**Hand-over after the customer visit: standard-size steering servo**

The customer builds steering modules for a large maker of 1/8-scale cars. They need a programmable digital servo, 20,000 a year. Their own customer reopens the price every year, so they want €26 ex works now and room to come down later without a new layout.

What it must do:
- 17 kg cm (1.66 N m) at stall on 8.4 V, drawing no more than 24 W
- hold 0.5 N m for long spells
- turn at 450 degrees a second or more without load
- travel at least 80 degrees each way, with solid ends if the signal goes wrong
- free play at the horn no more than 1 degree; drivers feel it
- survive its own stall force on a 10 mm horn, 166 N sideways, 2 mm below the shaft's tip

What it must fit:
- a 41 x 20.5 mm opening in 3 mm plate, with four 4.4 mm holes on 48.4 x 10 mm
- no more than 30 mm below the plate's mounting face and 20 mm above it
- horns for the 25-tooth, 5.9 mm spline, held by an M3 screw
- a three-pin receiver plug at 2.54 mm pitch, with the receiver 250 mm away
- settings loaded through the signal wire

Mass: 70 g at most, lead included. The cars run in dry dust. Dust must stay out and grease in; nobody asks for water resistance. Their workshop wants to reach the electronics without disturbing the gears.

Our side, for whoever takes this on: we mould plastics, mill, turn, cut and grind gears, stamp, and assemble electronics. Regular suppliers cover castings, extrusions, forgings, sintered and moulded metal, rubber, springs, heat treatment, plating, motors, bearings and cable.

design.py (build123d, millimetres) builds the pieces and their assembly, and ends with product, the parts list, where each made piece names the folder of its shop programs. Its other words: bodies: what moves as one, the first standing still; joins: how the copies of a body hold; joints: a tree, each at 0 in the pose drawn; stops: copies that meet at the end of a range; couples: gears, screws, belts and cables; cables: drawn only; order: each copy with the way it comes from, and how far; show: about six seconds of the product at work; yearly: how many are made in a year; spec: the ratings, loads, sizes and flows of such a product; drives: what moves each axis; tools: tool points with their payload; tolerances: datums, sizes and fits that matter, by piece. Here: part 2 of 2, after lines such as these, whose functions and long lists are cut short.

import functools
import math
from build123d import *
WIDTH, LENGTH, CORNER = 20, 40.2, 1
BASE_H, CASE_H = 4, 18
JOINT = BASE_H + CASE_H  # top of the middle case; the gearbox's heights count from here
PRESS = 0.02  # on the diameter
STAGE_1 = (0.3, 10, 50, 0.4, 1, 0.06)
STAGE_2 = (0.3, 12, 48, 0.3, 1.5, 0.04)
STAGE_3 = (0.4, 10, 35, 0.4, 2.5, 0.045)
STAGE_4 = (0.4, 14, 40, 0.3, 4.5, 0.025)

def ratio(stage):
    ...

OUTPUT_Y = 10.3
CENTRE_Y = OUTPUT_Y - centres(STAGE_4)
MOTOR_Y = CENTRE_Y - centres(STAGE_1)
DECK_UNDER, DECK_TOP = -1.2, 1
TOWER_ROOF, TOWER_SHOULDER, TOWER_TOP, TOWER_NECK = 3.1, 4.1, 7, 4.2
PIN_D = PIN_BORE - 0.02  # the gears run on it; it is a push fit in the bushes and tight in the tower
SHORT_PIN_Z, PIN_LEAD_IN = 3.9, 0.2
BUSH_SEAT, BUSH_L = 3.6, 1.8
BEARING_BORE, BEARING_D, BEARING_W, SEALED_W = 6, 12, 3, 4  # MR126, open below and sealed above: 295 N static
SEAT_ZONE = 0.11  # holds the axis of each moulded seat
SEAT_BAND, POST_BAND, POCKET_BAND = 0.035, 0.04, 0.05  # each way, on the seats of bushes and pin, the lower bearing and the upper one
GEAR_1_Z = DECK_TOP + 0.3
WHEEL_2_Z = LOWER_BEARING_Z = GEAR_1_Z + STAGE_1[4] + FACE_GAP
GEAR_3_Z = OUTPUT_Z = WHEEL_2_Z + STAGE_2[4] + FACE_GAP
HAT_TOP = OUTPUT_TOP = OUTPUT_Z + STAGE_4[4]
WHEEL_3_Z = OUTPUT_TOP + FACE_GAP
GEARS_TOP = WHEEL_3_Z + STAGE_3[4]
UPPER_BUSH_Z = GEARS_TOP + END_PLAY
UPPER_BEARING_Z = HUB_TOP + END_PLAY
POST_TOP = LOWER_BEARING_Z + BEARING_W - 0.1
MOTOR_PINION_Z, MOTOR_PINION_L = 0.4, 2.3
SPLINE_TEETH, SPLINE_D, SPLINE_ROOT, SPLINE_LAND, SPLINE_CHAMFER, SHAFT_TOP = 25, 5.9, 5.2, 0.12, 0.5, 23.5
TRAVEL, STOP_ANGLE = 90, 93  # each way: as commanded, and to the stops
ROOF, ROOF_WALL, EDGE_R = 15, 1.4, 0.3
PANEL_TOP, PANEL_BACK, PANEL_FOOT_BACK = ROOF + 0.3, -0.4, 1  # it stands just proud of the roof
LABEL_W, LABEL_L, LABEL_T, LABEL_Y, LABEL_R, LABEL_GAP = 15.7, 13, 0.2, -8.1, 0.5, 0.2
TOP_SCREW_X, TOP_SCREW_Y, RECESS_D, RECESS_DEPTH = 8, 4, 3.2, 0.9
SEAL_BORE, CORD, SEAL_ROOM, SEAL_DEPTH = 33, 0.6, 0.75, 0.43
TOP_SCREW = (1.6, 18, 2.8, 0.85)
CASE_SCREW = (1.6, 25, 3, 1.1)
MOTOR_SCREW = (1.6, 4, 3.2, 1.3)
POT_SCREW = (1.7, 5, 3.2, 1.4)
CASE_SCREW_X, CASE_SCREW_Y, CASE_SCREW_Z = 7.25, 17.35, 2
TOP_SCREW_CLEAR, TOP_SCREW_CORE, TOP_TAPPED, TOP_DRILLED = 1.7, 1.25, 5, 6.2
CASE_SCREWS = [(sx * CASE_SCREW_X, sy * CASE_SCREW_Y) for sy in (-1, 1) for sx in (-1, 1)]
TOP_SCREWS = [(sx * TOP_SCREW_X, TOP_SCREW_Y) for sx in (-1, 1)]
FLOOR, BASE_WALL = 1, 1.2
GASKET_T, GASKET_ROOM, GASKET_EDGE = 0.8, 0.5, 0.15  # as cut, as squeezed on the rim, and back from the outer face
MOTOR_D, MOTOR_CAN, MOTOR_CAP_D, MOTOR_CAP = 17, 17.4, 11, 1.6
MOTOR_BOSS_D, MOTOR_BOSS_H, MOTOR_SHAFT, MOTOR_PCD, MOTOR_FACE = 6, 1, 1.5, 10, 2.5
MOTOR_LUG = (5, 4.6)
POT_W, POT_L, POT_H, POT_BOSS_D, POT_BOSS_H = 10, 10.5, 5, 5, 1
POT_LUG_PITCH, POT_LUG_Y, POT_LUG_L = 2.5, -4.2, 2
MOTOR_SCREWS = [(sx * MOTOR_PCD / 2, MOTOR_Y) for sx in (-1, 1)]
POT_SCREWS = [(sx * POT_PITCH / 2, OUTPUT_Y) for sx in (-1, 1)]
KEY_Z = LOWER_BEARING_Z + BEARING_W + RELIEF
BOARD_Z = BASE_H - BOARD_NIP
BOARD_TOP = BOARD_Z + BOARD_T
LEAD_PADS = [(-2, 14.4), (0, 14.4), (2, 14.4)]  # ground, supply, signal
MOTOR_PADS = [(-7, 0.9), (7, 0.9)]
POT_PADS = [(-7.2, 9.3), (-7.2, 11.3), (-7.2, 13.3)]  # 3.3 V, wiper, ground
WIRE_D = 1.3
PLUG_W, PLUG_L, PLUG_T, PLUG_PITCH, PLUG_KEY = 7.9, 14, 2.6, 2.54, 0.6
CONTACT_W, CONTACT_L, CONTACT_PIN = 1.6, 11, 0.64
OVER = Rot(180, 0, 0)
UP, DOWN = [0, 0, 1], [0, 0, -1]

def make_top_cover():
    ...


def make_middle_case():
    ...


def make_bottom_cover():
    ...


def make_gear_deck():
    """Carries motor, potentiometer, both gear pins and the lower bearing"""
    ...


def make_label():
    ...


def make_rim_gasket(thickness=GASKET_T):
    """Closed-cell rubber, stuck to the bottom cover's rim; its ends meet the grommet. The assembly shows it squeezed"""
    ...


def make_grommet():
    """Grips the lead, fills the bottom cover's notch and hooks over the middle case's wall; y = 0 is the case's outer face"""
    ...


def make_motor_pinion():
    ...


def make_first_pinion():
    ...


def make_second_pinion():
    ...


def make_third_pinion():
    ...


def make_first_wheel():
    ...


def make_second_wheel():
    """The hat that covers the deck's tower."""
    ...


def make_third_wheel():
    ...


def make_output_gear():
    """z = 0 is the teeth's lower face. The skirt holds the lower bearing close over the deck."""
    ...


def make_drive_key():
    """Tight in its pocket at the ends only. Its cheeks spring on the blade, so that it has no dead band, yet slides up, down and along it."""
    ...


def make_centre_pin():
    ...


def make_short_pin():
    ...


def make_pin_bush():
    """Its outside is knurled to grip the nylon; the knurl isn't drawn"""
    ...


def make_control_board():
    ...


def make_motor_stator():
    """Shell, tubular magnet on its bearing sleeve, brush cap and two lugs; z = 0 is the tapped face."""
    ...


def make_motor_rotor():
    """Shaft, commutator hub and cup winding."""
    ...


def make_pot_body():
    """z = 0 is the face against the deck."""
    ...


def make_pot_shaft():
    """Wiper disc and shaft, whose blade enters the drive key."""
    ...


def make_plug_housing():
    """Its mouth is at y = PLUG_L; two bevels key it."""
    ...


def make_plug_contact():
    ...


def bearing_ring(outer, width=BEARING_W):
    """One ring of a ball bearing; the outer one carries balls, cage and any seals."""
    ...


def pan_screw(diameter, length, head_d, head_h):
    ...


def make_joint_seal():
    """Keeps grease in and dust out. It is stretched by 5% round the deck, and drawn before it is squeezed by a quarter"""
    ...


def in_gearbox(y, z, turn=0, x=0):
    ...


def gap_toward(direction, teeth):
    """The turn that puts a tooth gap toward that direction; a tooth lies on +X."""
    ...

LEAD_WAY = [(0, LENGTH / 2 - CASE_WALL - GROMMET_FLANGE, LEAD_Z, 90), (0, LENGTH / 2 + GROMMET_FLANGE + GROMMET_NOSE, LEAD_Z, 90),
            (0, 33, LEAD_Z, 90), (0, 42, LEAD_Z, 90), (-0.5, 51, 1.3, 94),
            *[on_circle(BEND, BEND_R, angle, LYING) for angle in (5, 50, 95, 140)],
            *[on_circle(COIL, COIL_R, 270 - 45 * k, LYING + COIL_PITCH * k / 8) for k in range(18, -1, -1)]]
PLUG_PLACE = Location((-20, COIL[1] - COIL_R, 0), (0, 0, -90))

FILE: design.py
def lead_wire(k):
    """One of the lead's three wires, k = -1, 0 or 1, from its hole in the board to its contact."""
    through = [["case", [*LEAD_PADS[k + 1], BOARD_Z - WIRE_D / 2], [-0.4 * k, 0.85, -0.45]]]
    for n, (x, y, z, heading) in enumerate(LEAD_WAY):
        cos, sin = math.cos(math.radians(heading)), math.sin(math.radians(heading))
        before, after = LEAD_WAY[max(n - 1, 0)], LEAD_WAY[min(n + 1, len(LEAD_WAY) - 1)]
        level_run = z in (before[2], after[2])
        slope = 0 if level_run else (after[2] - before[2]) / math.dist(before[:2], after[:2])
        through.append(["case", [x + k * WIRE_D * sin, y - k * WIRE_D * cos, z], [cos, sin, slope]])
    plug = Plane(PLUG_PLACE)
    through.append(["case", list(plug.from_local_coords((k * PLUG_PITCH, PLUG_L - 1 - CONTACT_L, PLUG_T / 2))), list(plug.y_dir)])
    return through


def pot_wire(k):
    """Looped round the bay under the potentiometer, with slack to solder the board outside the case."""
    lug = [(k - 1) * POT_LUG_PITCH, OUTPUT_Y + POT_LUG_Y + 0.15, JOINT + DECK_UNDER - POT_H - POT_LUG_L + 0.4]
    z, radius = 11.2 + 0.8 * k, (7.2 - lug[0]) / 2
    return [["case", [*POT_PADS[k], BOARD_TOP], UP], ["case", [-2, POT_PADS[k][1] - 3, z - 1], [1, -0.2, 0.3]], ["case", [lug[0] + 2 * radius, 11.5, z], [0, 1, 0]],
            ["case", [lug[0] + radius, 11.5 + radius, z], [-1, 0, 0]], ["case", [lug[0], 11.5, z + 0.8], [0, -1, 0.2]], ["case", lug, [0, -1, 0.1]]]


def motor_wire(k):
    """34 mm long and folded once on the floor under the board, so that the board can be soldered and lifted outside the case."""
    side, floor = 2 * k - 1, FLOOR + 0.55
    x, y = MOTOR_PADS[k]
    lug = [side * MOTOR_LUG[0], MOTOR_Y + MOTOR_LUG[1] + 0.15, JOINT + DECK_UNDER - MOTOR_CAN - MOTOR_CAP + 0.4]
    return [["case", [x, y, BOARD_Z], [0, 0.4, -1]], ["case", [x, y + 3.4, floor], [0, 1, 0]], ["case", [x, 9, floor], [0, 1, 0]],
            ["case", [x - 3.1 * side, 12.1, floor], [-side, 0, 0]], ["case", [x - 6.2 * side, 9, floor], [0, -1, 0]],
            ["case", [x - 6.2 * side, 4, floor], [0, -1, 0]], ["case", lug, [0.3 * side, -1, 0]]]


if __name__ == "__main__":
    bush, top_screw, case_screw = make_pin_bush(), pan_screw(*TOP_SCREW), pan_screw(*CASE_SCREW)
    motor_screw, pot_screw, contact = pan_screw(*MOTOR_SCREW), pan_screw(*POT_SCREW), make_plug_contact()
    inner_ring, outer_ring = bearing_ring(False), bearing_ring(True)
    assembly = Compound(children=[
        Location((0, 0, BASE_H)) * make_middle_case(),  # Middle case-1
        Location((0, 0, 0)) * make_bottom_cover(),  # Bottom cover-1
        Location((0, 0, BASE_H - GASKET_ROOM)) * make_rim_gasket(GASKET_ROOM),  # Rim gasket-1
        in_gearbox(0, 0) * make_top_cover(),  # Top cover-1
        in_gearbox(0, 0) * make_gear_deck(),  # Gear deck-1
        in_gearbox(LABEL_Y, PANEL_TOP - LABEL_T) * make_label(),  # Label-1
        in_gearbox(0, SEAL_DEPTH / 2) * make_joint_seal(),  # Joint seal-1
        Location((0, LENGTH / 2, FLOOR)) * make_grommet(),  # Grommet-1
        in_gearbox(MOTOR_Y, DECK_UNDER) * make_motor_stator(),  # Motor stator-1
        in_gearbox(MOTOR_Y, DECK_UNDER) * make_motor_rotor(),  # Motor rotor-1
        in_gearbox(MOTOR_Y, MOTOR_PINION_Z, 90) * make_motor_pinion(),  # Motor pinion-1
        in_gearbox(CENTRE_Y, GEAR_1_Z, gap_toward(-90, STAGE_1[2])) * make_first_wheel(),  # First wheel-1
        in_gearbox(CENTRE_Y, GEAR_1_Z, -90) * make_first_pinion(),  # First pinion-1
        in_gearbox(MOTOR_Y, WHEEL_2_Z, gap_toward(90, STAGE_2[2])) * make_second_wheel(),  # Second wheel-1
        in_gearbox(MOTOR_Y, TOWER_TOP, 90) * make_second_pinion(),  # Second pinion-1
        in_gearbox(CENTRE_Y, GEARS_TOP, gap_toward(-90, STAGE_3[2])) * OVER * make_third_wheel(),  # Third wheel-1
        in_gearbox(CENTRE_Y, GEARS_TOP, gap_toward(90, STAGE_4[1])) * OVER * make_third_pinion(),  # Third pinion-1
        in_gearbox(OUTPUT_Y, OUTPUT_Z) * make_output_gear(),  # Output gear-1
        in_gearbox(OUTPUT_Y, KEY_Z) * make_drive_key(),  # Drive key-1
        in_gearbox(OUTPUT_Y, UPPER_BEARING_Z) * bearing_ring(False, SEALED_W),  # Sealed bearing inner ring-1
        in_gearbox(OUTPUT_Y, UPPER_BEARING_Z) * bearing_ring(True, SEALED_W),  # Sealed bearing outer ring-1
        in_gearbox(OUTPUT_Y, LOWER_BEARING_Z) * inner_ring,  # Bearing inner ring-1
        in_gearbox(OUTPUT_Y, LOWER_BEARING_Z) * outer_ring,  # Bearing outer ring-1
        in_gearbox(CENTRE_Y, GEAR_1_Z - BUSH_L) * make_centre_pin(),  # Centre pin-1
        in_gearbox(MOTOR_Y, SHORT_PIN_Z) * make_short_pin(),  # Short pin-1
        in_gearbox(CENTRE_Y, GEAR_1_Z) * OVER * bush,  # Pin bush-1
        in_gearbox(CENTRE_Y, UPPER_BUSH_Z) * bush,  # Pin bush-2
        in_gearbox(MOTOR_Y, UPPER_BUSH_Z) * bush,  # Pin bush-3
        in_gearbox(OUTPUT_Y, DECK_UNDER) * make_pot_body(),  # Potentiometer body-1
        in_gearbox(OUTPUT_Y, DECK_UNDER) * make_pot_shaft(),  # Potentiometer shaft-1
        Location((0, 0, BOARD_Z)) * make_control_board(),  # Control board-1
        *[in_gearbox(y, ROOF - RECESS_DEPTH, 30, x) * top_screw for x, y in TOP_SCREWS],  # Top screw
        *[Location((x, y, CASE_SCREW_Z), (180, 0, 0)) * case_screw for x, y in CASE_SCREWS],  # Case screw
        *[in_gearbox(y, DECK_TOP, 0, x) * motor_screw for x, y in MOTOR_SCREWS],  # Motor screw
        *[in_gearbox(y, DECK_UNDER - POT_H, 0, x) * OVER * pot_screw for x, y in POT_SCREWS],  # Potentiometer screw
        PLUG_PLACE * make_plug_housing(),  # Plug housing-1
        *[PLUG_PLACE * Location((k * PLUG_PITCH, PLUG_L - 1, PLUG_T / 2)) * contact for k in (-1, 0, 1)],  # Plug contact
    ])

MOTOR = "coreless DC motor 17 x 19, 8.4 V 17200 rpm, 12.6 mNm and 2.9 A at stall"
POT = "servo potentiometer 5 kOhm, 220 degrees, blade shaft"
PLUG = "JR servo plug, 3 pins at 2.54 mm, 3.5 A"
BEARING = "ball bearing MR126 6x12x3"
SEALED_BEARING = "ball bearing MR126-2RS 6x12x4, rubber seals"
NYLON, CASE_STEEL = "PA6-GF30", "case-hardening steel 16MnCr5"


def thread(size, pitch, male=True, x=0):
    """A negative pitch forms its own thread."""
    return {"male": male, "d": size[0], "pitch": pitch, "from": [x, 0, 0], "to": [x, 0, -size[1]]}


def shaft_axis(name, body, y, z):
    return {"name": name, "type": "hinge", "on": "case", "moves": body, "at": [0, y, JOINT + z], "axis": UP}


def put(*copies, way=UP, travel=25):
    return {"put": list(copies), "from": way, "travel": travel}


def seat(y, z, diameter, band=SEAT_BAND):
    """A moulded seat on the centre plane, held within that band each way."""
    return {"at": [0, y, z], "d": diameter, "size": [-band, band], "position": SEAT_ZONE}


def copies(piece, count):
    return [f"{piece}-{n + 1}" for n in range(count)]


product = {
    "name": "Programmable digital servo, standard size, 17 kg cm",
    "yearly": 20000,
    "pieces": {
        "Top cover": {"folder": "top_cover", "material": NYLON, "finish": "#26252b plastic"},
        "Middle case": {"folder": "middle_case", "material": "aluminium 6063-T6", "finish": "#3f8fdc anodised aluminium",
                        "threads": [{"male": False, "d": TOP_SCREW[0], "pitch": 0.35, "from": [x, y, CASE_H + DECK_UNDER], "to": [x, y, CASE_H - TOP_TAPPED]} for x, y in TOP_SCREWS]},
        "Bottom cover": {"folder": "bottom_cover", "material": NYLON, "finish": "#26252b plastic"},
        "Gear deck": {"folder": "gear_deck", "material": NYLON, "finish": "black plastic"},
        "Label": {"folder": "label", "material": "PET", "finish": "#38363f plastic"},
        "Grommet": {"folder": "grommet", "material": "rubber NBR", "finish": "black rubber"},
        "Rim gasket": {"folder": "rim_gasket", "material": "rubber NBR", "finish": "black rubber"},
        "Motor pinion": {"folder": "motor_pinion", "material": "brass C360", "finish": "brass"},
        "First wheel": {"folder": "first_wheel", "material": "aluminium 7075-T6", "finish": "grey anodised aluminium"},
        "First pinion": {"folder": "first_pinion", "material": CASE_STEEL, "finish": "steel"},
        "Second wheel": {"folder": "second_wheel", "material": CASE_STEEL, "finish": "steel"},
        "Second pinion": {"folder": "second_pinion", "material": CASE_STEEL, "finish": "steel"},
        "Third wheel": {"folder": "third_wheel", "material": CASE_STEEL, "finish": "steel"},
        "Third pinion": {"folder": "third_pinion", "material": CASE_STEEL, "finish": "steel"},
        "Output gear": {"folder": "output_gear", "material": CASE_STEEL, "finish": "steel"},
        "Drive key": {"folder": "drive_key", "material": "PA6", "finish": "white plastic"},
        "Centre pin": {"folder": "centre_pin", "material": "bearing steel 100Cr6", "finish": "steel"},
        "Short pin": {"folder": "short_pin", "material": "bearing steel 100Cr6", "finish": "steel"},
        "Pin bush": {"folder": "pin_bush", "material": "brass C360", "finish": "brass"},
        "Control board": {"folder": "control_board", "material": "FR4", "finish": "green"},
        "Motor stator": {"bought": MOTOR, "material": "steel", "finish": "nickel", "grams": 14.5,
                         "threads": [thread((MOTOR_SCREW[0], MOTOR_FACE), 0.35, False, x) for x, y in MOTOR_SCREWS]},
        "Motor rotor": {"bought": MOTOR, "material": "copper", "finish": "copper", "grams": 2.3},
        "Potentiometer body": {"bought": POT, "material": "PBT-GF30", "finish": "dark green plastic", "grams": 0.8},
        "Potentiometer shaft": {"bought": POT, "material": "brass", "finish": "brass", "grams": 0.5},
        "Bearing inner ring": {"bought": BEARING, "material": "bearing steel", "finish": "steel", "grams": 0.35},
        "Bearing outer ring": {"bought": BEARING, "material": "bearing steel", "finish": "steel", "grams": 0.9},
        "Sealed bearing inner ring": {"bought": SEALED_BEARING, "material": "bearing steel", "finish": "steel", "grams": 0.45},
        "Sealed bearing outer ring": {"bought": SEALED_BEARING, "material": "bearing steel", "finish": "steel", "grams": 1.2},
        "Joint seal": {"bought": f"O-ring {SEAL_BORE} x {CORD} NBR", "material": "rubber NBR", "finish": "orange rubber", "grams": 0.03},
        # Top and motor screws are set with threadlocker, which has no join of its own
        "Top screw": {"bought": "miniature pan head screw M1.6x18, cross recess, head 2.8", "material": "steel", "finish": "nickel", "threads": [thread(TOP_SCREW, 0.35)]},
        "Case screw": {"bought": "thread-forming pan head screw 1.6x25, cross recess, head 3", "material": "steel", "finish": "nickel", "threads": [thread(CASE_SCREW, -0.64)]},
        "Motor screw": {"bought": "ISO7045 M1.6x4"},
        "Potentiometer screw": {"bought": "TAPPING 1.7x5"},
        "Plug housing": {"bought": PLUG, "material": "PA6", "finish": "black plastic", "grams": 0.25},
        "Plug contact": {"bought": PLUG, "material": "brass", "finish": "gold", "grams": 0.08},
    },
    "bodies": {
        "case": ["Middle case-1"],
        "output": ["Output gear-1", "Drive key-1", "Potentiometer shaft-1", "Sealed bearing inner ring-1", "Bearing outer ring-1"],
        "third gear": ["Third wheel-1", "Third pinion-1"],
        "second gear": ["Second wheel-1", "Second pinion-1"],
        "first gear": ["First wheel-1", "First pinion-1"],
        "rotor": ["Motor rotor-1", "Motor pinion-1"],
    },
    "joins": [
        ["Motor pinion-1", "Motor rotor-1", "press"],
        ["First pinion-1", "First wheel-1", "press"],
        ["Second pinion-1", "Second wheel-1", "press"],
        ["Third pinion-1", "Third wheel-1", "press"],
        ["Drive key-1", "Output gear-1", "press"],
        ["Short pin-1", "Gear deck-1", "press"],
        # Each bearing is pressed to its shoulder in the nylon by the ring that is tight; the output gear slips into the other two rings.
        ["Sealed bearing outer ring-1", "Top cover-1", "press"],
        ["Bearing inner ring-1", "Gear deck-1", "press"],
        ["Pin bush-1", "Gear deck-1", "press"],
        ["Pin bush-2", "Top cover-1", "press"],
        ["Pin bush-3", "Top cover-1", "press"],
        ["Label-1", "Top cover-1", "glue"],
        ["Rim gasket-1", "Bottom cover-1", "glue"],
    ],
    "joints": [
        {**shaft_axis("output", "output", OUTPUT_Y, UPPER_BEARING_Z), "range": [-STOP_ANGLE, STOP_ANGLE]},
        shaft_axis("third gear", "third gear", CENTRE_Y, WHEEL_3_Z),
        shaft_axis("second gear", "second gear", MOTOR_Y, HAT_TOP),
        shaft_axis("first gear", "first gear", CENTRE_Y, WHEEL_2_Z),
        shaft_axis("rotor", "rotor", MOTOR_Y, DECK_UNDER),
    ],
    "stops": [{"joint": "output", "at": end, "between": ["Output gear-1", "Top cover-1"]} for end in (-STOP_ANGLE, STOP_ANGLE)],
    "couples": [
        {"follows": "third gear", "drive": "output", "ratio": -ratio(STAGE_4), "between": ["Third pinion-1", "Output gear-1"]},
        {"follows": "second gear", "drive": "third gear", "ratio": -ratio(STAGE_3), "between": ["Second pinion-1", "Third wheel-1"]},
        {"follows": "first gear", "drive": "second gear", "ratio": -ratio(STAGE_2), "between": ["First pinion-1", "Second wheel-1"]},
        {"follows": "rotor", "drive": "first gear", "ratio": -ratio(STAGE_1), "between": ["Motor pinion-1", "First wheel-1"]},
    ],
    # Behind lead and bridge the motor stalls at 2.8 A and 12 mNm: x 200 x 0.69 = 1.66 N m before the fuse takes 1%, a third of it for good.
    # That third takes 0.93 A, smooth at 39 kHz: 2.7 W, which warms the winding by about 50 K.
    # With the train's drag it runs at 16700 rpm: / 200 = 500 degrees a second.
    "drives": [{"joint": "output", "by": ["Motor stator-1", "Motor rotor-1"], "rated": 0.55, "peak": 1.66, "speed": 500, "brake": False}],
    # 2.8 kg is the lasting torque on a 20 mm horn. The user fits the horn, so the load stands on the spline's top
    "tools": [{"on": "Output gear-1", "at": [0, OUTPUT_Y, JOINT + SHAFT_TOP], "payload_kg": 2.8}],
    # Rails: VBAT, 6 to 8.4 V from the receiver's pack by the red and brown wires, 2.8 A at stall and no more when it brakes, through the fuse F1 (4 A, 0.03 ohm); +3V3 from U2, 10 mA.
    # Motor: the H-bridge Q1 to Q4 behind the gate driver U3, by the two motor wires; the shunt R1 gives U1 the current.
    # Potentiometer: +3V3, U1's analogue input and ground, by three thin wires. Command: the orange wire, to U1.
    # Sense, seen on the spline: plus on the motor's red wire turns motor and output clockwise, and the wiper toward ground. A longer pulse turns anticlockwise.
    # There is no holding brake, fan or stop button: pulling the plug cuts the drive.
    "cables": [
        *[{"d": WIRE_D, "finish": colour, "through": lead_wire(k)} for k, colour in ((-1, "#6e1f1a plastic"), (0, "#e0242b plastic"), (1, "#f58a1f plastic"))],
        *[{"d": 0.7, "finish": f"{colour} plastic", "through": pot_wire(k)} for k, colour in enumerate(("red", "white", "black"))],
        *[{"d": 1, "finish": f"{colour} plastic", "through": motor_wire(k)} for k, colour in enumerate(("red", "black"))],
    ],
    # The motor's maker presses the pinion on, with the shaft's end on an anvil, before the brush cap is closed.
    # Each compound gear's bore is lapped after pressing. Train and seal are greased before the cover goes on. The output gear is turned until its key
    # drops on the blade. The lead comes crimped to its plug, is threaded through the grommet, and is soldered to the board with the five inner wires
    # before the board is seated; firmware and centre are then loaded at TP1. None of these is a step here
    "order": [
        {"group": "first gear", "steps": [{"put": ["First wheel-1"]}, put("First pinion-1")]},
        {"group": "second gear", "steps": [{"put": ["Second wheel-1"]}, put("Second pinion-1")]},
        {"group": "third gear", "steps": [{"put": ["Third pinion-1"]}, put("Third wheel-1")]},
        {"group": "motor", "steps": [{"put": ["Motor stator-1", "Motor rotor-1"]}, put("Motor pinion-1")]},
        {"group": "output", "steps": [{"put": ["Output gear-1"]}, put("Drive key-1", way=DOWN)]},
        {"group": "cover", "steps": [{"put": ["Top cover-1"]}, put("Pin bush-2", "Pin bush-3", way=DOWN),
                                     put("Sealed bearing inner ring-1", "Sealed bearing outer ring-1", way=DOWN)]},
        {"group": "base", "steps": [{"put": ["Bottom cover-1"]}, put("Rim gasket-1")]},
        {"group": "deck", "steps": [
            {"put": ["Gear deck-1"]},
            put("Pin bush-1"),
            put("Short pin-1"),
            put("Bearing inner ring-1", "Bearing outer ring-1"),
            put("Potentiometer body-1", "Potentiometer shaft-1", way=DOWN),
            put(*copies("Potentiometer screw", 2), way=DOWN),
            put("@first gear", way=[1, 0, 0]),
            put("Centre pin-1"),
            put("@motor", way=DOWN),
            put(*copies("Motor screw", 2)),
        ]},
        {"put": ["Middle case-1"]},
        put("@deck"),
        put("Joint seal-1"),
        put("@second gear"),
        put("@output"),
        put("@third gear"),
        put("@cover"),
        put(*copies("Top screw", 2)),
        put("Control board-1", way=DOWN, travel=15),
        put("Grommet-1", way=DOWN, travel=15),
        put("@base", way=DOWN),
        put(*copies("Case screw", 4), way=DOWN, travel=30),
        put("Label-1"),
        put("Plug housing-1", *copies("Plug contact", 3), way=[0, 1, 0]),
    ],
    "show": [
        {"move": {"output": 60}, "seconds": 1},
        {"move": {"output": -60}, "seconds": 1.2},
        {"move": {"output": TRAVEL}, "seconds": 1.4},
        {"move": {"output": -TRAVEL}, "seconds": 1.6},
        {"move": {"output": 0}, "seconds": 1},
    ],
    # The seats that set the gears' centres are gauged in both mouldings
    "tolerances": {
        "Gear deck": {"features": [seat(OUTPUT_Y, POST_TOP - 1, BEARING_BORE + PRESS, POST_BAND), seat(CENTRE_Y, 0, BUSH_SEAT), seat(MOTOR_Y, TOWER_TOP - 1, PIN_D - PRESS)]},
        "Top cover": {"features": [seat(OUTPUT_Y, UPPER_BEARING_Z + 1, BEARING_D - PRESS, POCKET_BAND), *[seat(y, UPPER_BUSH_Z + 1, BUSH_SEAT) for y in (CENTRE_Y, MOTOR_Y)]]},
    },
    "spec": {"size": [None, None, JOINT + SHAFT_TOP], "grams": 57, "volts": 8.4, "watts": 24, "mates": [["Output gear-1", "M3"]],
             "loads": [{"joint": "output", "newton_metres": 1.66},
                       {"on": "Output gear-1", "newtons": 166, "way": [1, 0, 0], "at": [0, OUTPUT_Y, JOINT + SHAFT_TOP - 2]}]},  # the stall force on a 10 mm horn
}
